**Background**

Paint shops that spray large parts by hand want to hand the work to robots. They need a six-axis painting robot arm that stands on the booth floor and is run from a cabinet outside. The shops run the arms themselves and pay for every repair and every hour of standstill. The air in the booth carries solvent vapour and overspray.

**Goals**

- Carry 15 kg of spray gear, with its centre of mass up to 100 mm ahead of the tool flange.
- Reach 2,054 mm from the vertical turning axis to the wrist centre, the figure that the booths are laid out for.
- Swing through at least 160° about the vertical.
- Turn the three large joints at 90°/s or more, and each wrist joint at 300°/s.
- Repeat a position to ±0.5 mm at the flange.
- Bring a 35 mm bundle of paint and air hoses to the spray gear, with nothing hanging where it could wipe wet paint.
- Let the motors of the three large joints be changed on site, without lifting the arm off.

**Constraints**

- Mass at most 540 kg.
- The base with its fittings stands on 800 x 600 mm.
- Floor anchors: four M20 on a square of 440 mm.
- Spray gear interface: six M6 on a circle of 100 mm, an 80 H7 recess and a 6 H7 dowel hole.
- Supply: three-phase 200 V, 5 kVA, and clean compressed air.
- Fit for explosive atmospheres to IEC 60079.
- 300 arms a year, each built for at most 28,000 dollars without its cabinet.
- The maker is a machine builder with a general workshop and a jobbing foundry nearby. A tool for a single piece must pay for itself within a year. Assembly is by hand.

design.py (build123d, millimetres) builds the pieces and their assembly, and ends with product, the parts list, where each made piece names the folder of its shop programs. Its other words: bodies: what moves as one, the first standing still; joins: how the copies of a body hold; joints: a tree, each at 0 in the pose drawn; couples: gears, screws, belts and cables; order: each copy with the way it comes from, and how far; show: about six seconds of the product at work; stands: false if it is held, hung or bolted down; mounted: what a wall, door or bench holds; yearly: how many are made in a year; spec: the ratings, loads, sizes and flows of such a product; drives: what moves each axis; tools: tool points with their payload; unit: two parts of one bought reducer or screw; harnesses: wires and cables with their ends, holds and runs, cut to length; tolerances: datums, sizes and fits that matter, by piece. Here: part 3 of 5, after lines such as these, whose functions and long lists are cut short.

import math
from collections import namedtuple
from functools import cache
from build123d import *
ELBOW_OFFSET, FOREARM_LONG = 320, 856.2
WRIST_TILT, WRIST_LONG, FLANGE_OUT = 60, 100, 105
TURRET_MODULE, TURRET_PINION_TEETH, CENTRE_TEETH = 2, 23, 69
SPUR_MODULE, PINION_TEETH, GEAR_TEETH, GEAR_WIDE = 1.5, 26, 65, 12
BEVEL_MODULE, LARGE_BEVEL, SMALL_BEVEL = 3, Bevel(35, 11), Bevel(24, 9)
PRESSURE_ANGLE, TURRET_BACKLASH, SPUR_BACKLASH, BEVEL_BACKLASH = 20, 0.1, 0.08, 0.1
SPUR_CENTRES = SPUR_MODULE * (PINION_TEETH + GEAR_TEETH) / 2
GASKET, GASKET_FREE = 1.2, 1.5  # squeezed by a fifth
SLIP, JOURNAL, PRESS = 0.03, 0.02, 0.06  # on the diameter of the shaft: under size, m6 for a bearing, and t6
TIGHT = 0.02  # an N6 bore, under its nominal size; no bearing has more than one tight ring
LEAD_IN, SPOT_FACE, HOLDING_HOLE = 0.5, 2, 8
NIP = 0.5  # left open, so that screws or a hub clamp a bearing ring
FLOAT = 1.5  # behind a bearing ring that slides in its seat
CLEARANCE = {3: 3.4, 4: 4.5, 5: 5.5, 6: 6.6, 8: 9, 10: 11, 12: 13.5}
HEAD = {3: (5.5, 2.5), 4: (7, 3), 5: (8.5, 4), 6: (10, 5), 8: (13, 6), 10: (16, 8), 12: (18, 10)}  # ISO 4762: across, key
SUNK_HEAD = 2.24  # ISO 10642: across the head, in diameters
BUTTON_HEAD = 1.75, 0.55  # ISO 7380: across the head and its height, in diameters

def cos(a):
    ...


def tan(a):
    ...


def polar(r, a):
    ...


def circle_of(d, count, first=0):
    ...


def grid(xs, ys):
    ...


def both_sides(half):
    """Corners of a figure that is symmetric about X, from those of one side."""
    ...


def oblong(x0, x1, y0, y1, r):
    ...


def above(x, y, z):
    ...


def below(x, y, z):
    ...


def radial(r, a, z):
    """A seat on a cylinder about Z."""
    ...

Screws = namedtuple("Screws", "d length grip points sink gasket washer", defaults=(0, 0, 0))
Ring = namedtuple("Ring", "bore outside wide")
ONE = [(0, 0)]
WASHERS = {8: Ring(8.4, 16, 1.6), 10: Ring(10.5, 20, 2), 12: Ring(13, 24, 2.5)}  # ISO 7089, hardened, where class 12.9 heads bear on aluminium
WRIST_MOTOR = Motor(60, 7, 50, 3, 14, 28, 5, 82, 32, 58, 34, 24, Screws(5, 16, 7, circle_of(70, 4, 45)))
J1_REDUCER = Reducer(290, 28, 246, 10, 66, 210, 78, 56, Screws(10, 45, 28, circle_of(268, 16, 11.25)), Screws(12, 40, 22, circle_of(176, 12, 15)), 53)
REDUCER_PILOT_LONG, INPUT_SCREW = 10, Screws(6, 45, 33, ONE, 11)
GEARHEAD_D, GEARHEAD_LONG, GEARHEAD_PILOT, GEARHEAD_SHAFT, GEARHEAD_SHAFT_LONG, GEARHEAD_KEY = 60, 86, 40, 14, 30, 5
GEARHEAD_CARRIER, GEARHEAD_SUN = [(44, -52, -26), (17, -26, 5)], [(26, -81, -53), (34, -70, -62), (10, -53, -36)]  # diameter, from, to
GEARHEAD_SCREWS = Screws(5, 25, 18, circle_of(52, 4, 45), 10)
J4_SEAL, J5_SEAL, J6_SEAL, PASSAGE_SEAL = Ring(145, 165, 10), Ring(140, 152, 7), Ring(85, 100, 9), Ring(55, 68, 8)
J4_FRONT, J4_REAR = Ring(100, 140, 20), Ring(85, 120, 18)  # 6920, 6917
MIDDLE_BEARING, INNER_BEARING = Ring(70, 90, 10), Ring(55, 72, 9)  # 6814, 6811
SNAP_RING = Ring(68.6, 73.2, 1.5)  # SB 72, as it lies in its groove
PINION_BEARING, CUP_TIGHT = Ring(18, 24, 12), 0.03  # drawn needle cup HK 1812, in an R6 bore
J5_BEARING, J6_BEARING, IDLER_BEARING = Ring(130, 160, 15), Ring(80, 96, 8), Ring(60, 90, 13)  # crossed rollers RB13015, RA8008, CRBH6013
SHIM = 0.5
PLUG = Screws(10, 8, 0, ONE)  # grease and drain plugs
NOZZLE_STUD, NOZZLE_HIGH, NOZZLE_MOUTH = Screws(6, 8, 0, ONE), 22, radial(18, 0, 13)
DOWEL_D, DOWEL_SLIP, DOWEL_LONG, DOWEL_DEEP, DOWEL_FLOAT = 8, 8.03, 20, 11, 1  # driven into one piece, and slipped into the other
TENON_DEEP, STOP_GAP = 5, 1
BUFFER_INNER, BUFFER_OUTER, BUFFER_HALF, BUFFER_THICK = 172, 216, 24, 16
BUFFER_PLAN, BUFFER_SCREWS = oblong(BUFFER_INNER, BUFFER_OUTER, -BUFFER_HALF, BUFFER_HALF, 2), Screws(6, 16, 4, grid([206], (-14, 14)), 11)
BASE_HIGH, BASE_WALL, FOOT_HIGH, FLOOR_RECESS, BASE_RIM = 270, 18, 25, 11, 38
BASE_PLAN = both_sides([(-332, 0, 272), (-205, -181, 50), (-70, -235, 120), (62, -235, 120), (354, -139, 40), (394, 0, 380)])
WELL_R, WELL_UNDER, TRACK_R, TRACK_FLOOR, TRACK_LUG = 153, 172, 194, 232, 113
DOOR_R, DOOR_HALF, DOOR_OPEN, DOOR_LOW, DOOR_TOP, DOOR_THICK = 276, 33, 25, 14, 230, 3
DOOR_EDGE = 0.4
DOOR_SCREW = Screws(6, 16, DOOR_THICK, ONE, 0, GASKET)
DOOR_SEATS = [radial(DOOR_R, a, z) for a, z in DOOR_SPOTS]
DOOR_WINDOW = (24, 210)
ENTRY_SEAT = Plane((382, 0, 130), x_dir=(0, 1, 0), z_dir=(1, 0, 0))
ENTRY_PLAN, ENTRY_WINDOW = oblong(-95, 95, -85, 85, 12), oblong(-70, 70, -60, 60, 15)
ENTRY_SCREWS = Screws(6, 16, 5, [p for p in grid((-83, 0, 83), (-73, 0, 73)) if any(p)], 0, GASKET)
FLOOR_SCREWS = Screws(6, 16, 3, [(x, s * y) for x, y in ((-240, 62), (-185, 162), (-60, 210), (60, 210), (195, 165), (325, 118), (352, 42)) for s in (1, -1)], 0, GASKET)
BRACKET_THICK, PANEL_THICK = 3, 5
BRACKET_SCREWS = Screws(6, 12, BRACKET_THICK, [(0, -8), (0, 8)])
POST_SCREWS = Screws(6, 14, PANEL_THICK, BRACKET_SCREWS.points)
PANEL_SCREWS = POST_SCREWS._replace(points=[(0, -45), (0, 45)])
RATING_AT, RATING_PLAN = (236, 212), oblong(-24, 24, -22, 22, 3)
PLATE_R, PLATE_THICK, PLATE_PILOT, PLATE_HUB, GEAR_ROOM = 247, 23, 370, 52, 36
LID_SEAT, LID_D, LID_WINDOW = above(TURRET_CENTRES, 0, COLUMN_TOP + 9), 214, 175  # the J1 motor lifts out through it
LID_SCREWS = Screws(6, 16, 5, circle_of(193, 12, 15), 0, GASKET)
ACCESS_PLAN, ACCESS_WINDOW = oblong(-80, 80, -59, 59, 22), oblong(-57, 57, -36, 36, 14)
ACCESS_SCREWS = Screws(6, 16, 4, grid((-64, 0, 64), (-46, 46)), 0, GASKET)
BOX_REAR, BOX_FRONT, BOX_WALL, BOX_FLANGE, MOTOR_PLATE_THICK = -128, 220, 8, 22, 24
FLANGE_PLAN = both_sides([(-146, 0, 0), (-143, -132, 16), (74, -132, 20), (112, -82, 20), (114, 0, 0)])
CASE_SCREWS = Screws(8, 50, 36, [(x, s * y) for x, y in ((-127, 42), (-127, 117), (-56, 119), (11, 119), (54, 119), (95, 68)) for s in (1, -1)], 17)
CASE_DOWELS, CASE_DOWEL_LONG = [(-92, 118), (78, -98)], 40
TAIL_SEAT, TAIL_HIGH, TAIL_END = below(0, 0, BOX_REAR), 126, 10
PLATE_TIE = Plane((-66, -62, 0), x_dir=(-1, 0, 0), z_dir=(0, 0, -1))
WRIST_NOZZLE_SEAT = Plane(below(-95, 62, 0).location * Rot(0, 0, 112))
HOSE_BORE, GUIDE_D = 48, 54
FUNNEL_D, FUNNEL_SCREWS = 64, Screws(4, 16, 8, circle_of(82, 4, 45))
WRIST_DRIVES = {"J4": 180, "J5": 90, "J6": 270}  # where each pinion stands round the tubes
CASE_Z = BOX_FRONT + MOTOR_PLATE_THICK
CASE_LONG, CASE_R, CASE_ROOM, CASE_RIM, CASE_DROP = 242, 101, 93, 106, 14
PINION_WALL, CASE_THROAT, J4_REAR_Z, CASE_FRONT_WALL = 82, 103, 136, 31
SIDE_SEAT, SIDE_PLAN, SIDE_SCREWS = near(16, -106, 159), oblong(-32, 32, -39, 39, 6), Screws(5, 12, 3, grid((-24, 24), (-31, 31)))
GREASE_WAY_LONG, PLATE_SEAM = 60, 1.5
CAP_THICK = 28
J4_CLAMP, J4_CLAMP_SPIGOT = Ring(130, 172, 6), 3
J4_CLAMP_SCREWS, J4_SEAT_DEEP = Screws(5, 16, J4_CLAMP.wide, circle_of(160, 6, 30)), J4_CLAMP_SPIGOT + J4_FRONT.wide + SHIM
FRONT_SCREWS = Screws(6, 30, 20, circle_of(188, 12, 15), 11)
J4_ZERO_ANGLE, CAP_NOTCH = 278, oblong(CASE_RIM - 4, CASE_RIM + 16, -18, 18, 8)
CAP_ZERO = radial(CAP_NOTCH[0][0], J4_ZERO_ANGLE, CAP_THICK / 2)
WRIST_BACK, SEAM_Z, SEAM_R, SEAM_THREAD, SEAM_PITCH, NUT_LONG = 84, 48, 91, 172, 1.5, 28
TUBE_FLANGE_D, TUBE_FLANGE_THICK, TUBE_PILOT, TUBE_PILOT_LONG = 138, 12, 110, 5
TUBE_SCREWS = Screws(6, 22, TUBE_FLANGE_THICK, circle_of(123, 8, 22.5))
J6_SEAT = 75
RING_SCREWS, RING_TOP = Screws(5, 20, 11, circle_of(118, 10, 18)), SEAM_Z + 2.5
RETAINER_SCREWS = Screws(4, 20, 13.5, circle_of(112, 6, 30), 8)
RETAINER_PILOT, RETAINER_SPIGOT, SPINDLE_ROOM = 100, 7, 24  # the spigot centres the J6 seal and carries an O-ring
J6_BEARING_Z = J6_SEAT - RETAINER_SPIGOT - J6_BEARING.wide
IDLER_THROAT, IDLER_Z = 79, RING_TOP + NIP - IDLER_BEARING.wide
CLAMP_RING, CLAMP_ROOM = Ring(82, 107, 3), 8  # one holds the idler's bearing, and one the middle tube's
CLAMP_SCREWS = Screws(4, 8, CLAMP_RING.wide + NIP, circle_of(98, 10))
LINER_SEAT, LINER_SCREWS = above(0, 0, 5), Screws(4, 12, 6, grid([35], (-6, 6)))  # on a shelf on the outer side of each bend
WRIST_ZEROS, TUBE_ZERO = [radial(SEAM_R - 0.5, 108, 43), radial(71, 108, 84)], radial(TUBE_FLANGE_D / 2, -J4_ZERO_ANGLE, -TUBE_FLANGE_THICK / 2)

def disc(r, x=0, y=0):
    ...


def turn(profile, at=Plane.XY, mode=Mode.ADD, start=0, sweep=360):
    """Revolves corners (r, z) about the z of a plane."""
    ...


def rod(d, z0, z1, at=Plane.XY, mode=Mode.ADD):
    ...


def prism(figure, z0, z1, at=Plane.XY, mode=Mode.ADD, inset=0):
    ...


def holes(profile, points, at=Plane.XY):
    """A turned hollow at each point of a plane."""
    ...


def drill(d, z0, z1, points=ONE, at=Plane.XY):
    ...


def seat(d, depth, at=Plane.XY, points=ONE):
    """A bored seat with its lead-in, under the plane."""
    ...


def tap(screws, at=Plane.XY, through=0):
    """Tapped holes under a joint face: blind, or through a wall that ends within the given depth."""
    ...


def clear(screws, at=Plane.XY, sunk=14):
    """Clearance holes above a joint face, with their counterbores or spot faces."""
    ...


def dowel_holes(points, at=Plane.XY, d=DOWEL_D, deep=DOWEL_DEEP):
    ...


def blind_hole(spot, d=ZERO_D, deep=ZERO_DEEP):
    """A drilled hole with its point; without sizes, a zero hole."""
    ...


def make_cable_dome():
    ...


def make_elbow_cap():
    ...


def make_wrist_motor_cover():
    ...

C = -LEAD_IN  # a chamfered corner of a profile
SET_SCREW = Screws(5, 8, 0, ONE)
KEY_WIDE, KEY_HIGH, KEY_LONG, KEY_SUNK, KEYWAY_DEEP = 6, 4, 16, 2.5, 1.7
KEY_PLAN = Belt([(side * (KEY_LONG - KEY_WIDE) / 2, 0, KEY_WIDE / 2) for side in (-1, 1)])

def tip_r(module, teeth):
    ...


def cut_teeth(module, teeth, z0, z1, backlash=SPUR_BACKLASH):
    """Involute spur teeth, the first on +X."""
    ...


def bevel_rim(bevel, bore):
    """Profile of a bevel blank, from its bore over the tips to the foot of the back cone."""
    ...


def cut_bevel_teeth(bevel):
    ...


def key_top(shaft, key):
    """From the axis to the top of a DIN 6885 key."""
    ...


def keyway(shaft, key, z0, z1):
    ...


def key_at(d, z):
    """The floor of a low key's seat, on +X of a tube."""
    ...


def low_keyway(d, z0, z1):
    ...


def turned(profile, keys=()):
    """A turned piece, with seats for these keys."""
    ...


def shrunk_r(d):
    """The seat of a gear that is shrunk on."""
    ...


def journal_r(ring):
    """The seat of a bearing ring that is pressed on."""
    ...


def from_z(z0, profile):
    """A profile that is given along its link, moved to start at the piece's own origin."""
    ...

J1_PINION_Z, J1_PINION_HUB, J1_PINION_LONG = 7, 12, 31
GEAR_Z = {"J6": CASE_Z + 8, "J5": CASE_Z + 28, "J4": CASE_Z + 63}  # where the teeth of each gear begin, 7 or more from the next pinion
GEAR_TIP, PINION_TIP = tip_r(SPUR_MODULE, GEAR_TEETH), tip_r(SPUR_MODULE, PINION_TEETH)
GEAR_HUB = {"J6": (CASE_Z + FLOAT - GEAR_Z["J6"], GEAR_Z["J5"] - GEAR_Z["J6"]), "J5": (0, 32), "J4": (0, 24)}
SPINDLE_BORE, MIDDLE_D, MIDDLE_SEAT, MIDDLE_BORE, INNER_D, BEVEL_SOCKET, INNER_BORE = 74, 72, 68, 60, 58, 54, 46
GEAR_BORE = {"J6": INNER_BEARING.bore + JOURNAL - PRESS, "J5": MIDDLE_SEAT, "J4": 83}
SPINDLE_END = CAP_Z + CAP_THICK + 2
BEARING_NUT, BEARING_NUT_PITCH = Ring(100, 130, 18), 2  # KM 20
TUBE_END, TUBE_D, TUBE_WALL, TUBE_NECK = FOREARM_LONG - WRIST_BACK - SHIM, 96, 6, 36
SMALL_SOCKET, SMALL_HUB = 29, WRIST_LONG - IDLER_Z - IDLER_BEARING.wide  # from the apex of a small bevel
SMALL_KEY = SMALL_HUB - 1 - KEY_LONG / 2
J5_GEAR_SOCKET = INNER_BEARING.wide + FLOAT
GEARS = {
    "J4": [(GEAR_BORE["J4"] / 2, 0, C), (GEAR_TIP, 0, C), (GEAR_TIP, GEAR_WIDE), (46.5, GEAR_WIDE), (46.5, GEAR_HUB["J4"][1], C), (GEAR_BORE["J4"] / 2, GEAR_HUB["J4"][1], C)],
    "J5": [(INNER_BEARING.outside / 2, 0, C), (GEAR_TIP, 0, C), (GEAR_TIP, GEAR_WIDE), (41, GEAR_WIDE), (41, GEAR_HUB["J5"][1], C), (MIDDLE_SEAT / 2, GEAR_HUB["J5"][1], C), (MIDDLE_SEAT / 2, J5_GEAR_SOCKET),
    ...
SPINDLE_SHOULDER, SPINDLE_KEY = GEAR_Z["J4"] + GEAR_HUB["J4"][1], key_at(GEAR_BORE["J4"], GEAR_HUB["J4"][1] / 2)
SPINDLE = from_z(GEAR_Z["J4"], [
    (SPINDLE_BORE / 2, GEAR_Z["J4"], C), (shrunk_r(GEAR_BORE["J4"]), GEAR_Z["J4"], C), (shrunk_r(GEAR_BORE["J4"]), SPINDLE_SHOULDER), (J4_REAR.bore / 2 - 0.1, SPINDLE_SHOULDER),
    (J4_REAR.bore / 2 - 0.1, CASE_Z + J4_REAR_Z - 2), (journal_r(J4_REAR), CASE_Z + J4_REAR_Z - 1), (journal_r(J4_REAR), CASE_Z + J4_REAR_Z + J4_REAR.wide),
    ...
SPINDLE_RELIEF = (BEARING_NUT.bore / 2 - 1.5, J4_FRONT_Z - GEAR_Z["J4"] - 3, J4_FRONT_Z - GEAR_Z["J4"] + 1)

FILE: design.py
J4_CLAMP_RING = [(J4_CLAMP.bore / 2, -J4_CLAMP_SPIGOT), ((J4_FRONT.outside - SLIP) / 2, -J4_CLAMP_SPIGOT, C), ((J4_FRONT.outside - SLIP) / 2, 0), ((J4_CLAMP.outside - SLIP) / 2, 0, C),
                 ((J4_CLAMP.outside - SLIP) / 2, J4_CLAMP.wide, C), (J4_CLAMP.bore / 2, J4_CLAMP.wide, C)]
J4_SEAL_Z = 22  # the seal's back, in the cap
FRONT_CAP = [(J4_CLAMP.outside / 2, 0, C), (CASE_RIM, 0, C), (CASE_RIM, CAP_THICK - 2, 2), (82, CAP_THICK - 2), (80, CAP_THICK), (TUBE_FLANGE_D / 2 + 1, CAP_THICK, C), (TUBE_FLANGE_D / 2 + 1, J4_SEAL_Z),
             (J4_SEAL.outside / 2, J4_SEAL_Z), (J4_SEAL.outside / 2, J4_SEAL_Z - J4_SEAL.wide, C), (J4_CLAMP.outside / 2, J4_SEAL_Z - J4_SEAL.wide)]
FLANGE_NECK = [(39, -TUBE_NECK - 5), (TUBE_D / 2 - TUBE_WALL - 0.15, -TUBE_NECK - 5, C), (TUBE_D / 2 - TUBE_WALL - 0.15, -TUBE_NECK), (TUBE_D / 2, -TUBE_NECK), (TUBE_D / 2, -TUBE_FLANGE_THICK, 3),
               (TUBE_FLANGE_D / 2, -TUBE_FLANGE_THICK, -1)]
FLANGE_SEAT, FLANGE_SEAT_DEEP = MIDDLE_BEARING.outside - TIGHT, MIDDLE_BEARING.wide - NIP
TUBE_FLANGE = [*FLANGE_NECK, (TUBE_FLANGE_D / 2, 0, C), ((TUBE_PILOT - SLIP) / 2, 0), ((TUBE_PILOT - SLIP) / 2, TUBE_PILOT_LONG, C),
               (FLANGE_SEAT / 2, TUBE_PILOT_LONG, C), (FLANGE_SEAT / 2, TUBE_PILOT_LONG - FLANGE_SEAT_DEEP), (39, TUBE_PILOT_LONG - FLANGE_SEAT_DEEP)]
OUTER_TUBE_LONG = TUBE_END - SPINDLE_END - 2 * TUBE_NECK
MIDDLE_BEARING_Z, INNER_FRONT_Z = TUBE_END + TUBE_PILOT_LONG - FLANGE_SEAT_DEEP, FOREARM_LONG - SMALL_HUB - INNER_BEARING.wide
MIDDLE_Z, MIDDLE_END, INNER_Z, INNER_END = GEAR_Z["J5"] + J5_GEAR_SOCKET + NIP, INNER_FRONT_Z - FLOAT, BOX_FRONT + 7.5, FOREARM_LONG - SMALL_SOCKET - NIP
MIDDLE_SHOULDERS = GEAR_Z["J5"] + GEAR_HUB["J5"][1], MIDDLE_BEARING_Z + MIDDLE_BEARING.wide - NIP
MIDDLE_TUBE = from_z(MIDDLE_Z, [
    (MIDDLE_BORE / 2, MIDDLE_Z), (shrunk_r(MIDDLE_SEAT), MIDDLE_Z, C), (shrunk_r(MIDDLE_SEAT), MIDDLE_SHOULDERS[0]), (MIDDLE_D / 2, MIDDLE_SHOULDERS[0]), (MIDDLE_D / 2, MIDDLE_BEARING_Z),
    (MIDDLE_BEARING.bore / 2, MIDDLE_BEARING_Z), (MIDDLE_BEARING.bore / 2, MIDDLE_SHOULDERS[1], C), (shrunk_r(MIDDLE_SEAT), MIDDLE_SHOULDERS[1]),
    (shrunk_r(MIDDLE_SEAT), MIDDLE_END, C), (MIDDLE_BORE / 2, MIDDLE_END)])
MIDDLE_KEYS = [key_at(MIDDLE_SEAT, (end + shoulder) / 2 - MIDDLE_Z) for end, shoulder in zip((MIDDLE_Z, MIDDLE_END), MIDDLE_SHOULDERS)]
INNER_TUBE = from_z(INNER_Z, [
    (INNER_BORE / 2, INNER_Z, -1), (INNER_BEARING.bore / 2, INNER_Z, -1), (INNER_BEARING.bore / 2, CASE_Z + 2), (journal_r(INNER_BEARING), CASE_Z + 3), (journal_r(INNER_BEARING), GEAR_Z["J5"] + INNER_BEARING.wide),
    (INNER_D / 2, GEAR_Z["J5"] + INNER_BEARING.wide), (INNER_D / 2, INNER_FRONT_Z), (INNER_BEARING.bore / 2, INNER_FRONT_Z),
    (INNER_BEARING.bore / 2, FOREARM_LONG - SMALL_HUB - NIP), (shrunk_r(BEVEL_SOCKET), FOREARM_LONG - SMALL_HUB), (shrunk_r(BEVEL_SOCKET), INNER_END, C), (INNER_BORE / 2, INNER_END)])
INNER_KEYS = [key_at(GEAR_BORE["J6"], GEAR_Z["J6"] + sum(GEAR_HUB["J6"]) / 2 - INNER_Z), key_at(BEVEL_SOCKET, FOREARM_LONG - SMALL_KEY - INNER_Z)]
PINION_Z, PINION_SOCKET, PINION_SLEEVE, PLATE_PASSAGE = BOX_FRONT + 5, 30, 26, 30
PINION_SHOULDER, PINION_END, PINION_KEYWAY = CASE_Z + PINION_WALL - 3 - PINION_Z, CASE_Z + PINION_WALL + PINION_BEARING.wide + 1 - PINION_Z, 21
FUNNEL_SOCKET = 8
GUIDE_END = BOX_REAR - TAIL_HIGH + FUNNEL_SOCKET
GUIDE_LONG = BOX_FRONT + 5 - GUIDE_END
GUIDE_LEAD, GUIDE_LEAD_ANGLE = 3.5, 15  # the funnel's O-ring goes on over a lead-in with rounded edges, ISO 3601-2
HOSE_GUIDE = [(HOSE_BORE / 2, 0, C), (GUIDE_D / 2 - GUIDE_LEAD * tan(GUIDE_LEAD_ANGLE), 0, 0.5), (GUIDE_D / 2, GUIDE_LEAD, 2), (GUIDE_D / 2, GUIDE_LONG, C), (HOSE_BORE / 2, GUIDE_LONG, C)]
FUNNEL = [(GUIDE_D / 2 + 0.15, -22, -1), (FUNNEL_D / 2 - 0.1, -22, C), (FUNNEL_D / 2 - 0.1, 0), (47, 0), (47, FUNNEL_SCREWS.grip, -1), (HOSE_BORE / 2, FUNNEL_SCREWS.grip, 11),
          (HOSE_BORE / 2, -FUNNEL_SOCKET), (GUIDE_D / 2 + 0.15, -FUNNEL_SOCKET)]
CORD, CORD_SQUEEZED, GROOVE_WIDE, FUNNEL_RING = 2, 1.6, 2.7, 60  # O-rings that shut the purged room at the funnel
GUIDE_GROOVE, FUNNEL_GROOVE = (GUIDE_D / 2 + CORD_SQUEEZED, -17, -17 + GROOVE_WIDE), (FUNNEL_D / 2 - CORD_SQUEEZED, -6, -6 + GROOVE_WIDE)
PINION_SPOTS = [polar(SPUR_CENTRES, angle) for angle in WRIST_DRIVES.values()]


def pinion_teeth(axis):
    return GEAR_Z[axis] - PINION_Z - 1, GEAR_Z[axis] - PINION_Z + GEAR_WIDE + 1


def pinion_profile(axis):
    (z0, z1), sleeve, journal = pinion_teeth(axis), PINION_SLEEVE / 2, PINION_BEARING.bore / 2
    return [(0, 0), (sleeve, 0, C), (sleeve, z0, 1), (PINION_TIP, z0), (PINION_TIP, z1, C), (sleeve, z1, 1), (sleeve, PINION_SHOULDER, C), (journal, PINION_SHOULDER), (journal, PINION_END, -1), (0, PINION_END)]


@cache
def make_pinion_shaft(axis):
    with BuildPart() as shaft:
        turn(pinion_profile(axis))
        cut_teeth(SPUR_MODULE, PINION_TEETH, *pinion_teeth(axis))
        dowel_holes(ONE, below(0, 0, 0), GEARHEAD_SHAFT, PINION_SOCKET)
        keyway(GEARHEAD_SHAFT, GEARHEAD_KEY, 0, PINION_KEYWAY)
    return shaft.part


@cache
def make_tube_gear(axis):
    with BuildPart() as gear:
        turn(GEARS[axis])
        low_keyway(GEAR_BORE[axis], *GEAR_HUB[axis])
        cut_teeth(SPUR_MODULE, GEAR_TEETH, 0, GEAR_WIDE)
    return gear.part


@cache
def make_j4_spindle():
    with BuildPart() as spindle:
        add(turned(SPINDLE, [SPINDLE_KEY]))
        turn(oblong(50, *SPINDLE_RELIEF, 0), mode=Mode.SUBTRACT)
        tap(TUBE_SCREWS, above(0, 0, SPINDLE_END - GEAR_Z["J4"]))
    return spindle.part


@cache
def make_j4_clamp_ring():
    with BuildPart() as ring:
        turn(J4_CLAMP_RING)
        clear(J4_CLAMP_SCREWS)
    return ring.part


@cache
def make_front_cap():
    with BuildPart() as cap:
        turn(FRONT_CAP)
        clear(FRONT_SCREWS)
        prism(CAP_NOTCH, 0, CAP_THICK, Plane.XY.rotated((0, 0, J4_ZERO_ANGLE)), Mode.SUBTRACT)
        blind_hole(CAP_ZERO)
    return cap.part


@cache
def make_tube_flange():
    with BuildPart() as flange:
        turn(TUBE_FLANGE)
        clear(TUBE_SCREWS, below(0, 0, 0))
        tap(CLAMP_SCREWS, above(0, 0, TUBE_PILOT_LONG))
        blind_hole(TUBE_ZERO)
    return flange.part


@cache
def make_middle_shim():
    """It lies in the joint between forearm and wrist, and sets the bevel of the middle tube."""
    return plate(disc(TUBE_FLANGE_D / 2 - LEAD_IN), TUBE_SCREWS, SHIM, window=disc(TUBE_PILOT / 2 + 0.3))


@cache
def make_outer_tube():
    return turned(oblong(TUBE_D / 2 - TUBE_WALL, TUBE_D / 2, 0, OUTER_TUBE_LONG, 0))


@cache
def make_middle_tube():
    return turned(MIDDLE_TUBE, MIDDLE_KEYS)


@cache
def make_inner_tube():
    return turned(INNER_TUBE, INNER_KEYS)


@cache
def make_hose_guide():
    return turned(HOSE_GUIDE)


@cache
def make_hose_funnel():
    with BuildPart() as funnel:
        turn(FUNNEL)
        turn(oblong(HOSE_BORE / 2, *GUIDE_GROOVE, 0), mode=Mode.SUBTRACT)
        turn(oblong(FUNNEL_D / 2, *FUNNEL_GROOVE, 0), mode=Mode.SUBTRACT)
        clear(FUNNEL_SCREWS)
    return funnel.part


@cache
def make_motor_plate():
    front = above(0, 0, MOTOR_PLATE_THICK)
    with BuildPart() as plate:
        prism(FLANGE_PLAN, 0, MOTOR_PLATE_THICK, inset=PLATE_SEAM)
        seat(INNER_BEARING.outside - TIGHT, INNER_BEARING.wide, front)
        seat(PASSAGE_SEAL.outside, PASSAGE_SEAL.wide, front.offset(-INNER_BEARING.wide))
        drill(GUIDE_D + 0.2, 0, MOTOR_PLATE_THICK)
        drill(PLATE_PASSAGE, 0, MOTOR_PLATE_THICK, PINION_SPOTS)
        for x, y in PINION_SPOTS:
            seat(GEARHEAD_PILOT, 4, below(x, y, 0))
            clear(GEARHEAD_SCREWS, above(x, y, 0))
        drill(CLEARANCE[CASE_SCREWS.d], 0, MOTOR_PLATE_THICK, CASE_SCREWS.points)
        drill(DOWEL_D, 0, MOTOR_PLATE_THICK, CASE_DOWELS)
        tap(POST_SCREWS, PLATE_TIE)
        tap(NOZZLE_STUD, WRIST_NOZZLE_SEAT)
    return plate.part


# ================================================================ wrist: each bevel is drawn from its apex
LINER_BEND, LINER_LEG, LINER_D, LINER_BORE, LINER_SOCKET, LINER_PLAY, LINER_LAND = 30, SMALL_SOCKET - 1, 51, 44, 52, 0.3, 10
LINER_SEAL = Ring(47.1, LINER_SOCKET, 2)  # a rotary slide ring of the light series, in a groove 2.2 wide
LINER_GROOVE = (LINER_SEAL.bore / 2, 23.5, 23.7 + LINER_SEAL.wide)
LINER_LEGS = [below(0, 0, 0), Plane(Rot(0, -WRIST_TILT, 0))]
SMALL_RIM, LARGE_RIM = [(LINER_SOCKET / 2, SMALL_SOCKET), *bevel_rim(SMALL_BEVEL, LINER_SOCKET)], bevel_rim(LARGE_BEVEL, IDLER_THROAT)
SMALL_HEAD = [*SMALL_RIM, (33, SMALL_RIM[-1][1] + 1)]
SMALL_BEVEL_BLANK = [*SMALL_HEAD, (33, SMALL_HUB, -1), (BEVEL_SOCKET / 2, SMALL_HUB, C), (BEVEL_SOCKET / 2, SMALL_SOCKET)]
KEYWAY_RELIEF = (BEVEL_SOCKET / 2 + 2, SMALL_SOCKET, SMALL_SOCKET + 2.5)
IDLER_BEVEL_BLANK = [(INNER_BORE / 2, SMALL_SOCKET), *SMALL_HEAD, (33, IDLER_Z, C), (journal_r(IDLER_BEARING), IDLER_Z), (journal_r(IDLER_BEARING), RING_TOP, C), (shrunk_r(BEVEL_SOCKET), RING_TOP),
                     (shrunk_r(BEVEL_SOCKET), WRIST_LONG - SMALL_SOCKET - NIP, C), (INNER_BORE / 2, WRIST_LONG - SMALL_SOCKET - NIP)]
IDLER_KEY = key_at(BEVEL_SOCKET, WRIST_LONG - SMALL_KEY)
DRIVE_BEVEL_END, DRIVE_SEAT, DRIVE_SEAT_END = WRIST_BACK - TUBE_PILOT_LONG, INNER_BEARING.outside - TIGHT, SMALL_HUB + INNER_BEARING.wide
SNAP_GROOVE = (SNAP_RING.outside / 2, SMALL_HUB - SHIM - SNAP_RING.wide, SMALL_HUB - SHIM + 0.1)
DRIVE_BEVEL_BLANK = [*LARGE_RIM, (42, 46), (42, DRIVE_BEVEL_END - 8), (38, DRIVE_BEVEL_END), (MIDDLE_SEAT / 2, DRIVE_BEVEL_END, C), (MIDDLE_SEAT / 2, DRIVE_SEAT_END), (DRIVE_SEAT / 2, DRIVE_SEAT_END),
                     (DRIVE_SEAT / 2, SNAP_GROOVE[1] - 3)]
RING_FLANGE = RING_TOP + NIP - RING_SCREWS.grip
RING_BEVEL_BLANK = [*LARGE_RIM, (LARGE_RIM[-1][0], RING_FLANGE), (68, RING_FLANGE, C), (68, SEAM_Z, C), ((J5_BEARING.bore - SLIP) / 2, SEAM_Z), ((J5_BEARING.bore - SLIP) / 2, RING_TOP, C),
                    (IDLER_BEARING.outside / 2, RING_TOP, C), (IDLER_BEARING.outside / 2, IDLER_Z - SHIM), (IDLER_THROAT / 2, IDLER_Z - SHIM)]
RING_NUT = [(SEAM_THREAD / 2, 0, C), (SEAM_R, 0, C), (SEAM_R, NUT_LONG, 4), (J5_SEAL.bore / 2 + 0.75, NUT_LONG), (J5_SEAL.bore / 2 + 0.75, J5_BEARING.wide + J5_SEAL.wide + 1),
            (J5_SEAL.outside / 2, J5_BEARING.wide + J5_SEAL.wide + 1), (J5_SEAL.outside / 2, J5_BEARING.wide, C), (SEAM_THREAD / 2, J5_BEARING.wide)]
NUT_RELIEF = (SEAM_THREAD / 2 + 0.3, J5_BEARING.wide - 3, J5_BEARING.wide)
NUT_GROOVE = (SEAM_R - 0.6, 19, 21)
SPANNER_HOLES, SPANNER_HOLE = [radial(SEAM_R, angle, 20) for angle in (60, 120)], 5
NUT_LOCK, NUT_LOCK_SEAT = SET_SCREW._replace(length=5), radial(SEAM_R, 90, 7)
SPINDLE_NECK, SPINDLE_NOSE, RETAINER_LONG = J6_BEARING_Z - 7, J6_SEAT + 4, 20
FLANGE_SPINDLE = [(HOSE_BORE / 2, SMALL_RIM[0][1]), *SMALL_RIM, (SMALL_RIM[-1][0], SPINDLE_NECK), (42.5, SPINDLE_NECK, -2),
                  (42.5, J6_BEARING_Z), (J6_BEARING.bore / 2, J6_BEARING_Z), (J6_BEARING.bore / 2, J6_SEAT - RETAINER_SPIGOT - 1), ((J6_BEARING.bore - SLIP) / 2, J6_SEAT - RETAINER_SPIGOT),
                  ((J6_BEARING.bore - SLIP) / 2, SPINDLE_NOSE, C), (HOSE_BORE / 2, SPINDLE_NOSE, C)]
RETAINER = [(45.5, -RETAINER_SPIGOT), ((RETAINER_PILOT - SLIP) / 2, -RETAINER_SPIGOT, C), ((RETAINER_PILOT - SLIP) / 2, 0), (65, 0, C), (65, RETAINER_LONG, -1), (J6_SEAL.outside / 2, RETAINER_LONG, C),
            (J6_SEAL.outside / 2, RETAINER_LONG - J6_SEAL.wide), (45.5, RETAINER_LONG - J6_SEAL.wide)]
RETAINER_RING, SPIGOT_GROOVE = RETAINER_PILOT - 2 * CORD, (RETAINER_PILOT / 2 - CORD_SQUEEZED, -5, -5 + GROOVE_WIDE)
RETAINER_GROOVE, RETAINER_ZERO, FLANGE_ZERO = (64.4, 9, 11), radial(65, 60, 15), radial(59, 60, 25.5)
# Gun flange of the hollow wrist: six M6 on a circle of 100, recess 80 H7, dowel hole 6 H7
FLANGE_LONG, GUN_RECESS, GUN_RECESS_DEEP, GUN_DOWEL = FLANGE_OUT - J6_SEAT, 80, 5, 6
GUN_SCREWS, GUN_DOWEL_AT = Screws(6, 16, 8, circle_of(100, 6, 30)), [polar(50, 0)]
FLANGE_SCREWS = Screws(5, 20, 12, circle_of(64, 6), 10)
TOOL_FLANGE = [(J6_BEARING.bore / 2, -RETAINER_SPIGOT, C), (J6_SEAL.bore / 2, -RETAINER_SPIGOT, C), (J6_SEAL.bore / 2, RETAINER_LONG + 1), (59, RETAINER_LONG + 1, C), (59, FLANGE_LONG, C), (GUN_RECESS / 2, FLANGE_LONG, C),
               (GUN_RECESS / 2, FLANGE_LONG - GUN_RECESS_DEEP), (HOSE_BORE / 2, FLANGE_LONG - GUN_RECESS_DEEP, 1.5),
               (HOSE_BORE / 2, SPINDLE_NOSE + NIP - J6_SEAT), (J6_BEARING.bore / 2, SPINDLE_NOSE + NIP - J6_SEAT)]


@cache
def make_small_bevel_gear():
    with BuildPart() as gear:
        turn(SMALL_BEVEL_BLANK)
        turn(oblong(INNER_BORE / 2, *KEYWAY_RELIEF, 0), mode=Mode.SUBTRACT)
        low_keyway(BEVEL_SOCKET, SMALL_SOCKET, SMALL_HUB)
        cut_bevel_teeth(SMALL_BEVEL)
    return gear.part


@cache
def make_drive_bevel_gear():
    with BuildPart() as gear:
        turn(DRIVE_BEVEL_BLANK)
        turn(oblong(MIDDLE_SEAT / 2, *SNAP_GROOVE, 0), mode=Mode.SUBTRACT)
        low_keyway(MIDDLE_SEAT, DRIVE_SEAT_END, DRIVE_BEVEL_END)
        cut_bevel_teeth(LARGE_BEVEL)
    return gear.part


@cache
def make_ring_bevel_gear():
    with BuildPart() as gear:
        turn(RING_BEVEL_BLANK)
        clear(RING_SCREWS, below(0, 0, RING_TOP + NIP))
        tap(CLAMP_SCREWS, above(0, 0, RING_TOP))
        cut_bevel_teeth(LARGE_BEVEL)
    return gear.part


@cache
def make_idler_bevel_gear():
    with BuildPart() as gear:
        add(turned(IDLER_BEVEL_BLANK, [IDLER_KEY]))
        cut_bevel_teeth(SMALL_BEVEL)
    return gear.part


@cache
def make_clamp_ring():
    return plate(disc(CLAMP_RING.outside / 2), CLAMP_SCREWS, CLAMP_RING.wide, window=disc(CLAMP_RING.bore / 2))


@cache
def make_flat_ring(ring):
    """A shim or a washer."""
    return turned(oblong(ring.bore / 2, ring.outside / 2, 0, ring.wide, 0))


def sleeve_profile(ring):
    """The lip goes on over the chamfer at z = 0."""
    return [(ring.bore / 2, 0), (ring.outside / 2, 0, -1), (ring.outside / 2, ring.wide), (ring.bore / 2, ring.wide, C)]


@cache
def make_sleeve(ring):
    return turned(sleeve_profile(ring))


@cache
def make_ring_nut():
    with BuildPart() as nut:
        turn(RING_NUT)
        turn(oblong(80, *NUT_RELIEF, 0), mode=Mode.SUBTRACT)
        turn(oblong(100, *NUT_GROOVE, 0), mode=Mode.SUBTRACT)
        for spot in SPANNER_HOLES:
            holes([(0, 1), (SPANNER_HOLE / 2, 1), (SPANNER_HOLE / 2, -6), (0, -7.5)], ONE, spot)
        tap(NUT_LOCK, NUT_LOCK_SEAT, through=NUT_LOCK.length + 1)
    return nut.part


@cache
def make_wrist_liner():
    """An elbow that keeps the hoses off the bevels. The land of each leg bears the hoses' side load in a bevel's ground bore, and carries the slide ring that seals the gears' room."""
    with BuildPart() as liner:
        with BuildLine(Plane.XZ) as middle:
            FilletPolyline((0, -LINER_LEG), (0, 0), polar(LINER_LEG, 90 + WRIST_TILT), radius=LINER_BEND)
        with BuildSketch(Plane.XY.offset(-LINER_LEG)):
            Circle(LINER_D / 2)
            Circle(LINER_BORE / 2, mode=Mode.SUBTRACT)
        sweep(path=middle.line)
        r = (LINER_SOCKET - LINER_PLAY) / 2
        for leg in LINER_LEGS:
            turn([(r - 2, LINER_LEG - LINER_LAND), (r, LINER_LEG - LINER_LAND), (r, LINER_LEG), (r - 2, LINER_LEG)], leg)
            turn([(r - LEAD_IN, LINER_LEG), (r, LINER_LEG - LEAD_IN), (r, LINER_LEG)], leg, Mode.SUBTRACT)
            turn(oblong(LINER_SOCKET / 2, *LINER_GROOVE, 0), leg, Mode.SUBTRACT)
        ear = Plane(LINER_LEGS[1].location * LINER_SEAT.location)
        prism(both_sides([(LINER_BORE / 2, -7, 0), (40, -11, 4)]), 0, LINER_SCREWS.grip, ear)
        clear(LINER_SCREWS, ear)
    return liner.part


@cache
def make_flange_spindle():
    with BuildPart() as spindle:
        turn(FLANGE_SPINDLE)
        tap(FLANGE_SCREWS, above(0, 0, SPINDLE_NOSE))
        cut_bevel_teeth(SMALL_BEVEL)
    return spindle.part


@cache
def make_bearing_retainer():
    with BuildPart() as ring:
        turn(RETAINER)
        for groove in (RETAINER_GROOVE, SPIGOT_GROOVE):
            turn(oblong(70, *groove, 0), mode=Mode.SUBTRACT)
        clear(RETAINER_SCREWS, above(0, 0, -NIP))
        blind_hole(RETAINER_ZERO)
    return ring.part


@cache
def make_tool_flange():
    with BuildPart() as flange:
        turn(TOOL_FLANGE)
        clear(FLANGE_SCREWS, above(0, 0, SPINDLE_NOSE - J6_SEAT))
        tap(GUN_SCREWS, above(0, 0, FLANGE_LONG), through=9)
        drill(GUN_DOWEL, RETAINER_LONG, FLANGE_LONG, GUN_DOWEL_AT)
        blind_hole(FLANGE_ZERO)
    return flange.part


# ================================================================ stop blocks
def stop_plan(stop):
    return both_sides([(x, -x * tan(stop.half_angle), 0.5) for x in (stop.inner, stop.outer)])


def pad_seats(stop):
    return [Plane((*polar(stop.pad_r, side * stop.half_angle), stop.pad_z), x_dir=(0, 0, 1), z_dir=(*polar(1, side * (stop.half_angle + 90)), 0)) for side in (1, -1)]


def make_stop_block(stop):
    with BuildPart() as block:
        prism(stop_plan(stop), STOP_GAP, stop.high)
        prism(stop.tenon, -TENON_DEEP, STOP_GAP, inset=SLIP)
        clear(stop.screws, above(0, 0, -TENON_DEEP))
        for spot in pad_seats(stop):
            tap(stop.pad.stud, spot)
    return block.part


# ================================================================ sheet: covers, brackets and gaskets
TIE_REACH, TIE_WIDE, TIE_NECK, TIE_SLOT, TIE_BAR, BRACKET_HIGH, POST_HIGH = 29, 36, 18, 9, 8, 34, 180
PANEL_REACH, BOARD_REACH, PANEL_WIDE, PANEL_HIGH = 80, 55, 140, 122
PANEL_FACE = Plane((PANEL_REACH, 0, 0), x_dir=(0, 1, 0), z_dir=(1, 0, 0))
Socket = namedtuple("Socket", "at flange shell window mouth deep screws")
POWER_SOCKET = Socket((0, 78), (113, 43), (93, 43), (86, 35), 29, 20, Screws(4, 10, 5, grid((-51.5, 51.5), (-16, 16))))  # heavy-duty bulkhead housing, size 16B
SIGNAL_SOCKET = Socket((0, 24), (53, 12.5), (38.4, 7.9), (42, 11.4), 7, 12, Screws(3, 6, 1, [(-23.5, 0), (23.5, 0)]))  # D-sub 25, shell size 3
FITTING_DEEP, BATTERY_HIGH = 14, 18
EARTH_SCREW, EARTH_WASHER = Screws(5, 8, 1.6, [(-50, 30)]), Ring(5.3, 10, 0.6)
WELL_EARTHS = EARTH_SCREW._replace(points=grid([95], (75, -75)))  # in the base's bare iron: the supply's earth, and the encoder cables' screens
ENTRY_EARTH, COVER_WASHER = EARTH_SCREW._replace(points=[(48, 40)]), Ring(6.4, 11, 0.7)  # a serrated washer under one screw of each sheet cover bites through its paint
# A fitting through the entry plate: places, thread, pitch, across the flats, cable or hose, length outside. Each gland faces its socket.
Port = namedtuple("Port", "points d pitch across bore long")
POWER_GLAND, SIGNAL_GLAND = (Port(((0, WELL_UNDER - socket.at[1] - ENTRY_SEAT.origin.Z),), *sizes) for socket, sizes in ((POWER_SOCKET, (40, 1.5, 46, 26, 32)), (SIGNAL_SOCKET, (20, 1.5, 24, 11, 24))))
AIR_INLET, AIR_OUTLET = Port(tuple(grid([-54], (-30, 0, 30))), 14, 1, 17, 6, 16), Port(((48, 0),), 25, 1.5, 30, 16, 22)
RELIEF_VALVE = AIR_OUTLET._replace(points=((48, 40),), long=30)
PORTS = {"Power gland": POWER_GLAND, "Signal gland": SIGNAL_GLAND, "Air inlet": AIR_INLET, "Air outlet": AIR_OUTLET, "Relief valve": RELIEF_VALVE}
BOARD_PLAN, BOARD_THICK, BOARD_AT, STANDOFF_D, STANDOFF_LONG = oblong(-40, 40, -25, 25, 3), 1.6, (0, 44), 4.2, 12
BOARD_SCREWS = Screws(3, 8, BOARD_THICK, grid((-35, 35), (-20, 20)))
BATTERY_AT, BATTERY_SCREWS = (0, 98), Screws(4, 8, 4, [(-36, 0), (36, 0)])


def plate(plan, screws, thick, inset=0, window=None, window_inset=0):
    with BuildPart() as sheet:
        prism(plan, 0, thick, inset=inset)
        if window:
            prism(window, 0, thick, inset=window_inset, mode=Mode.SUBTRACT)
        drill(CLEARANCE[screws.d], 0, thick, screws.points)
    return sheet.part


def curved_sheet(r, thick):
    with BuildPart() as sheet:
        turn(oblong(r, r + thick, DOOR_LOW, DOOR_TOP, 0), start=180 - DOOR_HALF, sweep=2 * DOOR_HALF)
        for spot in DOOR_SEATS:
            drill(CLEARANCE[DOOR_SCREW.d], -2, 8, at=spot)
    return sheet.part


def angle_bracket(reach, wide, high, thick):
    """Bent round an inner radius of one thickness."""
    with BuildPart() as bracket:
        prism([(-10, 0), (reach, 0, 2 * thick), (reach, high), (reach - thick, high), (reach - thick, thick, thick), (-10, thick)], -wide / 2, wide / 2, Plane.XZ)
    return bracket.part


def rim_gasket(cover):
    """A gasket to the rim of a cover."""
    with BuildPart() as gasket:
        extrude(cover.faces().filter_by(Plane.XY).sort_by(Axis.Z)[0], GASKET_FREE, dir=(0, 0, 1))
    return gasket.part


@cache
def make_front_cover():
    with BuildPart() as cover:
        add(curved_sheet(DOOR_R + GASKET, DOOR_THICK))
        chamfer(cover.faces().sort_by(SortBy.AREA)[-1].outer_wire().edges(), DOOR_EDGE)
    return cover.part


@cache
def make_front_gasket():
    with BuildPart() as gasket:
        add(curved_sheet(DOOR_R + GASKET - GASKET_FREE, GASKET_FREE))
        turn(oblong(DOOR_R - 5, DOOR_R + 5, *DOOR_WINDOW, 0), mode=Mode.SUBTRACT, start=180 - DOOR_OPEN, sweep=2 * DOOR_OPEN)
    return gasket.part


@cache
def make_floor_plate():
    return plate(BASE_PLAN, FLOOR_SCREWS, FLOOR_SCREWS.grip, 13)


@cache
def make_floor_gasket():
    return plate(BASE_PLAN, FLOOR_SCREWS, GASKET_FREE, 13, BASE_PLAN, BASE_RIM)

@cache
def make_entry_plate():
    with BuildPart() as sheet:
        add(plate(ENTRY_PLAN, ENTRY_SCREWS, ENTRY_SCREWS.grip))
        for port in PORTS.values():
            drill(port.d + 0.5, 0, ENTRY_SCREWS.grip, port.points)
        tap(ENTRY_EARTH, below(0, 0, 0), through=ENTRY_SCREWS.grip)
    return sheet.part


@cache
def make_battery_hatch():
    return plate(ENTRY_PLAN, ENTRY_SCREWS, ENTRY_SCREWS.grip)


@cache
def make_entry_gasket():
    return plate(ENTRY_PLAN, ENTRY_SCREWS, GASKET_FREE, window=ENTRY_WINDOW)


@cache
def make_turret_lid():
    head = SUNK_HEAD * LID_SCREWS.d / 2
    with BuildPart() as lid:
        add(plate(disc(LID_D / 2), LID_SCREWS, LID_SCREWS.grip))
        holes([(0, 0), (head, 0), (0, -head)], LID_SCREWS.points, above(0, 0, LID_SCREWS.grip))
    return lid.part


@cache
def make_lid_gasket():
    return plate(disc(LID_D / 2), LID_SCREWS, GASKET_FREE, window=disc(LID_WINDOW / 2))


@cache
def make_access_plate():
    return plate(ACCESS_PLAN, ACCESS_SCREWS, ACCESS_SCREWS.grip)


@cache
def make_access_gasket():
    return plate(ACCESS_PLAN, ACCESS_SCREWS, GASKET_FREE, window=ACCESS_WINDOW)


@cache
def make_side_cover():
    return plate(SIDE_PLAN, SIDE_SCREWS, SIDE_SCREWS.grip)


@cache
def make_dome_gasket():
    return rim_gasket(make_cable_dome())


@cache
def make_cap_gasket():
    return rim_gasket(make_elbow_cap())


@cache
def make_tail_gasket():
    return rim_gasket(make_wrist_motor_cover())


@cache
def make_rating_plate():
    with BuildPart() as sheet:
        prism(RATING_PLAN, 0, 1)
    return sheet.part


def tie_bracket(high, screws, *slots):
    """The harness is tied to its neck."""
    with BuildPart() as bracket:
        add(angle_bracket(TIE_REACH, TIE_WIDE, high, screws.grip))
        notches = [oblong(side * TIE_NECK / 2, side * TIE_WIDE, high - TIE_BAR - 10, high - TIE_BAR, 2) for side in (1, -1)]
        for opening in (*notches, *slots):
            prism(opening, -screws.grip, 0, Plane.YZ.offset(TIE_REACH), Mode.SUBTRACT)
        clear(screws)
    return bracket.part


@cache
def make_cable_bracket():
    return tie_bracket(BRACKET_HIGH, BRACKET_SCREWS, oblong(-TIE_SLOT / 2, TIE_SLOT / 2, BRACKET_HIGH - TIE_BAR - 4, BRACKET_HIGH - TIE_BAR, 1))


@cache
def make_cable_post():
    return tie_bracket(POST_HIGH, POST_SCREWS)


def on_panel(at, reach=PANEL_REACH):
    return Plane(PANEL_FACE.location * Pos(*at, reach - PANEL_REACH))


def centred(long, wide, r=2):
    return oblong(-long / 2, long / 2, -wide / 2, wide / 2, r)


@cache
def make_connector_bracket():
    with BuildPart() as bracket:
        add(angle_bracket(PANEL_REACH, PANEL_WIDE, PANEL_HIGH, PANEL_THICK))
        clear(PANEL_SCREWS)
        for socket in (POWER_SOCKET, SIGNAL_SOCKET):
            prism(centred(*socket.window), -PANEL_THICK, 0, on_panel(socket.at), Mode.SUBTRACT)
            tap(socket.screws, on_panel(socket.at), through=PANEL_THICK)
        tap(EARTH_SCREW, PANEL_FACE, through=PANEL_THICK)
    return bracket.part


@cache
def make_board_bracket():
    with BuildPart() as bracket:
        add(angle_bracket(BOARD_REACH, PANEL_WIDE, PANEL_HIGH, PANEL_THICK))
        clear(PANEL_SCREWS)
        drill(STANDOFF_D, -PANEL_THICK, 0, BOARD_SCREWS.points, on_panel(BOARD_AT, BOARD_REACH))
        tap(BATTERY_SCREWS, on_panel(BATTERY_AT, BOARD_REACH), through=PANEL_THICK)
    return bracket.part


@cache
def make_battery_board():
    with BuildPart() as board:
        prism(BOARD_PLAN, 0, BOARD_THICK)
        drill(3.2, 0, BOARD_THICK, BOARD_SCREWS.points)
    return board.part


# ================================================================ bought parts, for the most part
def hexagon(across):
    return circle_of(across / cos(30), 6)


@cache
def make_screw(d, length):
    across, key = HEAD[d]
    with BuildPart() as screw:
        turn([(0, -length), (d / 2, -length, -min(0.6, 0.12 * d)), (d / 2, 0), (across / 2, 0), (across / 2, d, -0.09 * d), (0, d)])
        prism(hexagon(key), 0.45 * d, d, mode=Mode.SUBTRACT)
    return screw.part


@cache
def make_washer_screw(d, length):
    """A screw with a captive washer, whose underside is z = 0."""
    washer = WASHERS[d]
    with BuildPart() as screw:
        add(Pos(0, 0, washer.wide) * make_screw(d, length))
        rod(washer.outside, 0, washer.wide)
    return screw.part


@cache
def make_countersunk_screw(d, length):
    head = SUNK_HEAD * d / 2
    with BuildPart() as screw:
        turn([(0, -length), (d / 2, -length, -0.6), (d / 2, d / 2 - head), (head, 0), (0, 0)])
        prism(hexagon(4), -0.44 * d, 0, mode=Mode.SUBTRACT)
    return screw.part


@cache
def make_button_screw(d, length):
    across, high = (size * d for size in BUTTON_HEAD)
    with BuildPart() as screw:
        turn([(0, -length), (d / 2, -length, -0.6), (d / 2, 0), (across / 2, 0), (across / 2, 0.5), (0.4 * across, 0.75 * high, 0.9 * d), (0.2 * across, high), (0, high)])
        prism(hexagon(4), 0.4 * high, high, mode=Mode.SUBTRACT)
    return screw.part


@cache
def make_jack_post(d, length):
    with BuildPart() as post:
        turn([(0, -length), (d / 2, -length, -0.3), (d / 2, 0), (0, 0)])
        prism(hexagon(5), 0, 5)
        drill(d, 1, 5)
    return post.part


@cache
def make_set_screw(length):
    with BuildPart() as screw:
        turn([(0, -length), (SET_SCREW.d / 2, -length, -0.6), (SET_SCREW.d / 2, 0), (0, 0)])
        prism(hexagon(2.5), -0.39 * length, 0, mode=Mode.SUBTRACT)
    return screw.part


@cache
def make_key():
    with BuildPart() as key:
        prism(KEY_PLAN, 0, KEY_HIGH)
    return key.part


@cache
def make_o_ring(bore):
    with BuildPart() as ring:
        Torus((bore + CORD) / 2, CORD / 2)
    return ring.part


@cache
def make_plug():
    with BuildPart() as plug:
        turn([(0, -PLUG.length), (PLUG.d / 2, -PLUG.length, -0.6), (PLUG.d / 2, 0), (7, 0), (7, 3, C), (0, 3)])
        prism(hexagon(5), -2, 3, mode=Mode.SUBTRACT)
    return plug.part


@cache
def make_dowel(length):
    return turned([(0, 0), (DOWEL_D / 2, 0, -0.8), (DOWEL_D / 2, length, -0.8), (0, length)])


@cache
def make_standoff():
    return turned(oblong(BOARD_SCREWS.d / 2, STANDOFF_D / 2, 0, STANDOFF_LONG, 0))


def make_stop_pad(pad):
    """A solid buffer, bonded to a steel disc with a stud."""
    return turned([(0, -pad.stud.length), (pad.stud.d / 2, -pad.stud.length, -0.6), (pad.stud.d / 2, 0), (pad.d / 2, 0), (pad.d / 2, pad.high, 2), (0, pad.high)])


@cache
def make_stop_buffer():
    """A solid block, bonded to a steel plate on which the screws bear."""
    with BuildPart() as buffer:
        prism(BUFFER_PLAN, 0, BUFFER_THICK)
        clear(BUFFER_SCREWS)
    return buffer.part


@cache
def make_snap_ring():
    with BuildPart() as ring:
        turn(oblong(SNAP_RING.bore / 2, SNAP_RING.outside / 2, 0, SNAP_RING.wide, 0), start=8, sweep=344)
    return ring.part


@cache
def make_needle_cup(ring):
    """Cup and needles as one ring; the needles run on the shaft itself."""
    return turned([((ring.bore + SLIP) / 2, 0, C), (ring.outside / 2, 0, 1), (ring.outside / 2, ring.wide, 1), ((ring.bore + SLIP) / 2, ring.wide, C)])


@cache
def make_seal(ring):
    """A cased lip seal, with its back on z = 0."""
    shaft, bore = ring.bore / 2, ring.outside / 2
    return turned([(shaft + 1, 0), (bore, 0, -0.3), (bore, ring.wide, -0.3), (bore - 1.5, ring.wide), (bore - 1.5, 2), (shaft + 3, 2), (shaft + 3, ring.wide - 1), (shaft, ring.wide - 1), (shaft, ring.wide - 3)])


def race(ring, play=0.0):
    """The inner ring's outside, with the groove in which the rolling bodies run."""
    r, middle = ring.bore / 2 + 0.16 * (ring.outside - ring.bore) + play, ring.wide / 2
    return [(r, middle - 1), (r - 1, middle), (r, middle + 1)]


@cache
def make_inner_ring(ring):
    shoulder = race(ring)[0][0]
    return turned([(ring.bore / 2, 0, C), (shoulder, 0), *race(ring), (shoulder, ring.wide), (ring.bore / 2, ring.wide, C)])


@cache
def make_outer_ring(ring):
    """With the rolling bodies and their seals, which lie a little under the rings' faces."""
    bodies = race(ring, 0.04)[::-1]
    inside, rim = bodies[0][0], (ring.bore + ring.outside) / 2 - race(ring)[0][0]
    return turned([(inside, 0.4), (rim, 0.4), (rim, 0), (ring.outside / 2, 0, C), (ring.outside / 2, ring.wide, C), (rim, ring.wide), (rim, ring.wide - 0.4), (inside, ring.wide - 0.4), *bodies])


@cache
def make_bearing_nut():
    bore, outside, wide = BEARING_NUT
    with BuildPart() as nut:
        turn([(bore / 2, 0), (outside / 2, 0, C), (outside / 2, wide - 4), (outside / 2 - 5, wide), (bore / 2, wide)])
        with PolarLocations(outside / 2, 4):
            Box(8, 10, 2 * wide, mode=Mode.SUBTRACT)
    return nut.part


def encoder_d(motor):
    return min(motor.brake - 4, 84)


def motor_sockets(motor):
    """Mouths of the power and the encoder socket: on the side of the large motors, to the rear on the small."""
    back = motor.body + motor.brake_long
    if motor.frame < 100:
        return below(motor.frame / 2 + 8, 0, -motor.body), below(12, 0, -back - motor.encoder_long - 8)
    return radial(motor.frame / 2 + 14, 0, -45), radial(encoder_d(motor) / 2 + 8, 0, -back - motor.encoder_long / 2)


def socket_on(mouth, wide, long, deep):
    prism(oblong(-wide / 2 - 2, wide / 2 + 3, -long / 2 - 2, long / 2 + 2, 1), -deep - 6, 0, mouth)
    prism(oblong(-wide / 2, wide / 2, -long / 2, long / 2, 0), -deep, 0, mouth, Mode.SUBTRACT)


@cache
def make_stator(motor):
    """The motor's frame with its winding, end shields and bearings."""
    corner = motor.frame - math.sqrt(2) * (math.hypot(*motor.screws.points[0]) - HEAD[motor.screws.d][0] / 2 - 2)
    with BuildPart() as stator:
        prism(centred(motor.frame, motor.frame, -motor.frame / 14), -motor.flange, 0)
        prism(centred(motor.frame, motor.frame, -round(corner)), -motor.body, -motor.flange)
        turn([(0, 0), ((motor.pilot - SLIP) / 2, 0), ((motor.pilot - SLIP) / 2, motor.pilot_long, C), (0, motor.pilot_long)])
        socket_on(motor_sockets(motor)[0], *((12.5, 19, 10) if motor.frame > 100 else (12.5, 15, 10)))
        drill(motor.rotor + 1.5, 11 - motor.body, -motor.flange - 3)
        drill(motor.shaft + 3 + 2 * SLIP, -motor.body, motor.pilot_long)
        clear(motor.screws, below(0, 0, 0))
    return stator.part


def keyed_shaft(d, key, z0, z1, key_long):
    turn([(0, z0), ((d - 0.02) / 2, z0), ((d - 0.02) / 2, z1, C), (0, z1)])
    prism(oblong(0, key_top(d, key), (SLIP - key) / 2, (key - SLIP) / 2, 0), z0 + 2, z0 + 2 + key_long)


@cache
def make_rotor(motor):
    with BuildPart() as rotor:
        rod(motor.shaft + 3, -motor.body - motor.brake_long - 8, motor.pilot_long + 2)
        rod(motor.rotor, 12 - motor.body, -motor.flange - 4)
        keyed_shaft(motor.shaft, motor.key, motor.pilot_long + 2, motor.shaft_long, motor.shaft_long - motor.pilot_long - 7)
        if motor is not WRIST_MOTOR:
            tap(INPUT_SCREW, above(0, 0, motor.shaft_long))
    return rotor.part


@cache
def make_brake(motor):
    return turned([(motor.shaft / 2 + 2, 0), (motor.brake / 2, 0), (motor.brake / 2, -motor.brake_long, -1), (motor.shaft / 2 + 2, -motor.brake_long)])


@cache
def make_encoder(motor):
    back = -motor.body - motor.brake_long
    with BuildPart() as encoder:
        turn([(0, back - 9), (motor.shaft / 2 + 2, back - 9), (motor.shaft / 2 + 2, back), (encoder_d(motor) / 2, back), (encoder_d(motor) / 2, back - motor.encoder_long, 3), (0, back - motor.encoder_long)])
        socket_on(motor_sockets(motor)[1], 8, 14, 7)
    return encoder.part


@cache
def make_reducer_case(reducer):
    """The pin ring, which is also the outer race of the main bearings."""
    bore, pilot = reducer.output / 2 + SLIP, (reducer.pilot - SLIP) / 2
    screws = reducer.case_screws
    with BuildPart() as case:
        turn(oblong(bore, pilot - 5, -reducer.behind, 0, 0))
        turn([(bore, -REDUCER_PILOT_LONG), (pilot, -REDUCER_PILOT_LONG, -1), (pilot, 0), (reducer.flange / 2, 0, C), (reducer.flange / 2, reducer.flange_long, -1), (reducer.pilot / 2, reducer.flange_long),
              (reducer.pilot / 2, reducer.body_long, -1), (bore, reducer.body_long), (bore, reducer.body_long - 8), (bore + 5, reducer.body_long - 8), (bore + 5, 0), (bore, 0)])
        drill(screws.d if screws.sink else CLEARANCE[screws.d], 0, reducer.flange_long, screws.points)
    return case.part


@cache
def make_reducer_carrier(reducer, dowel=()):
    """The output, with its cranks and lobed discs inside."""
    r, shoulder = (reducer.output - SLIP) / 2, reducer.body_long - 8 - SLIP
    with BuildPart() as carrier:
        turn([(0, -reducer.behind), (r, -reducer.behind), (r, SLIP), (r + 5, SLIP), (r + 5, shoulder), (r, shoulder), (r, reducer.long, -1), (0, reducer.long)])
        if reducer is J1_REDUCER:
            drill(reducer.hollow, -reducer.behind, reducer.long)
            drill(reducer.hollow + 10, -reducer.behind, 31)
            drill(reducer.hollow + 26, 10, 22)
        else:
            drill(reducer.hollow, -reducer.behind, reducer.long - 8)
        tap(reducer.output_screws, above(0, 0, reducer.long))
        if dowel:
            dowel_holes(dowel, above(0, 0, reducer.long))
    return carrier.part


@cache
def make_centre_gear():
    r, tip, z0 = J1_REDUCER.hollow / 2, tip_r(TURRET_MODULE, CENTRE_TEETH), J1_PINION_Z + J1_PINION_HUB + 1 - PLATE_HUB
    with BuildPart() as gear:
        turn([(r - 1, z0), (tip, z0, C), (tip, z0 + 17), (r + 5 - SLIP, z0 + 17), (r + 5 - SLIP, 30), (r - 1, 30)])
        turn(oblong(r, r + 13 - SLIP, 10 + SLIP, 22 - SLIP, 0))
        cut_teeth(TURRET_MODULE, CENTRE_TEETH, z0, z0 + 17, TURRET_BACKLASH)
    return gear.part


def make_input_gear(reducer, motor, long):
    """The reducer's input pinion, drawn from the motor's face."""
    with BuildPart() as gear:
        turn([(motor.shaft / 2, motor.pilot_long + 3, C), (reducer.hollow / 2 - 1, motor.pilot_long + 3), (reducer.hollow / 2 - 1, motor.shaft_long + 6), (11, motor.shaft_long + 12), (11, long, C),
              (0, long), (0, motor.shaft_long), (motor.shaft / 2, motor.shaft_long)])
        clear(INPUT_SCREW, above(0, 0, motor.shaft_long), sunk=long)
        keyway(motor.shaft, motor.key, 0, motor.shaft_long)
    return gear.part


@cache
def make_gearhead():
    back = below(0, 0, -GEARHEAD_LONG)
    with BuildPart() as housing:
        turn([(0, 26 - GEARHEAD_LONG), (GEARHEAD_D / 2 - 0.5, 26 - GEARHEAD_LONG), (GEARHEAD_D / 2 - 0.5, -40), (GEARHEAD_D / 2, -40), (GEARHEAD_D / 2, 0), ((GEARHEAD_PILOT - SLIP) / 2, 0), ((GEARHEAD_PILOT - SLIP) / 2, 3, C), (0, 3)])
        prism(centred(GEARHEAD_D, GEARHEAD_D, -2), -26, 0, back)
        for d, z0, z1 in (*GEARHEAD_CARRIER, *GEARHEAD_SUN):
            drill(d + 2 * SLIP, z0 - SLIP, z1 + SLIP)
        seat(WRIST_MOTOR.pilot, WRIST_MOTOR.pilot_long + 2, back)
        tap(GEARHEAD_SCREWS)
        tap(WRIST_MOTOR.screws, back)
    return housing.part


@cache
def make_gearhead_output():
    with BuildPart() as shaft:
        for step in GEARHEAD_CARRIER:
            rod(*step)
        d, z0, z1 = GEARHEAD_SUN[-1]
        drill(d + 0.4, z0, z1 + 1)
        keyed_shaft(GEARHEAD_SHAFT, GEARHEAD_KEY, PINION_Z - BOX_FRONT, GEARHEAD_SHAFT_LONG, 18)
    return shaft.part


@cache
def make_gearhead_input():
    with BuildPart() as hub:
        for step in GEARHEAD_SUN:
            rod(*step, above(0, 0, GEARHEAD_LONG))
        drill(WRIST_MOTOR.shaft, 0, WRIST_MOTOR.shaft_long + 1)
        keyway(WRIST_MOTOR.shaft, WRIST_MOTOR.key, 0, WRIST_MOTOR.shaft_long)
    return hub.part


@cache
def make_bulkhead(port):
    thick = ENTRY_SCREWS.grip
    with BuildPart() as fitting:
        turn([(0, -FITTING_DEEP), (port.d / 2, -FITTING_DEEP), (port.d / 2, thick + port.long, 3), (0, thick + port.long)])
        prism(hexagon(port.across), thick, thick + 6)
        drill(port.bore, -FITTING_DEEP, thick + port.long)
    return fitting.part


@cache
def make_relief_valve():
    """Drawn shut; its poppet and spring are left out."""
    with BuildPart() as valve:
        add(make_bulkhead(RELIEF_VALVE))
        rod(RELIEF_VALVE.bore, 0, RELIEF_VALVE.long)
    return valve.part


def swivel(stud, hose):
    """A push-in fitting on a stud; the hose goes in at its side."""
    with BuildPart() as fitting:
        turn([(0, -stud.length), (stud.d / 2, -stud.length, -0.6), (stud.d / 2, 0), (6.5, 0), (6.5, NOZZLE_HIGH, -2), (0, NOZZLE_HIGH)])
        prism(hexagon(14), 0, 6)
        rod(hose + 4, -NOZZLE_MOUTH.origin.X, 0, NOZZLE_MOUTH)
        drill(hose, -14, 0, at=NOZZLE_MOUTH)
        drill(hose - 2, -NOZZLE_MOUTH.origin.X - 3, 0, at=NOZZLE_MOUTH)
    return fitting.part


@cache
def make_purge_nozzle():
    """The jet leaves along its axis."""
    with BuildPart() as nozzle:
        add(swivel(NOZZLE_STUD, AIR_INLET.bore))
        drill(2, NOZZLE_MOUTH.origin.Z, NOZZLE_HIGH)
    return nozzle.part
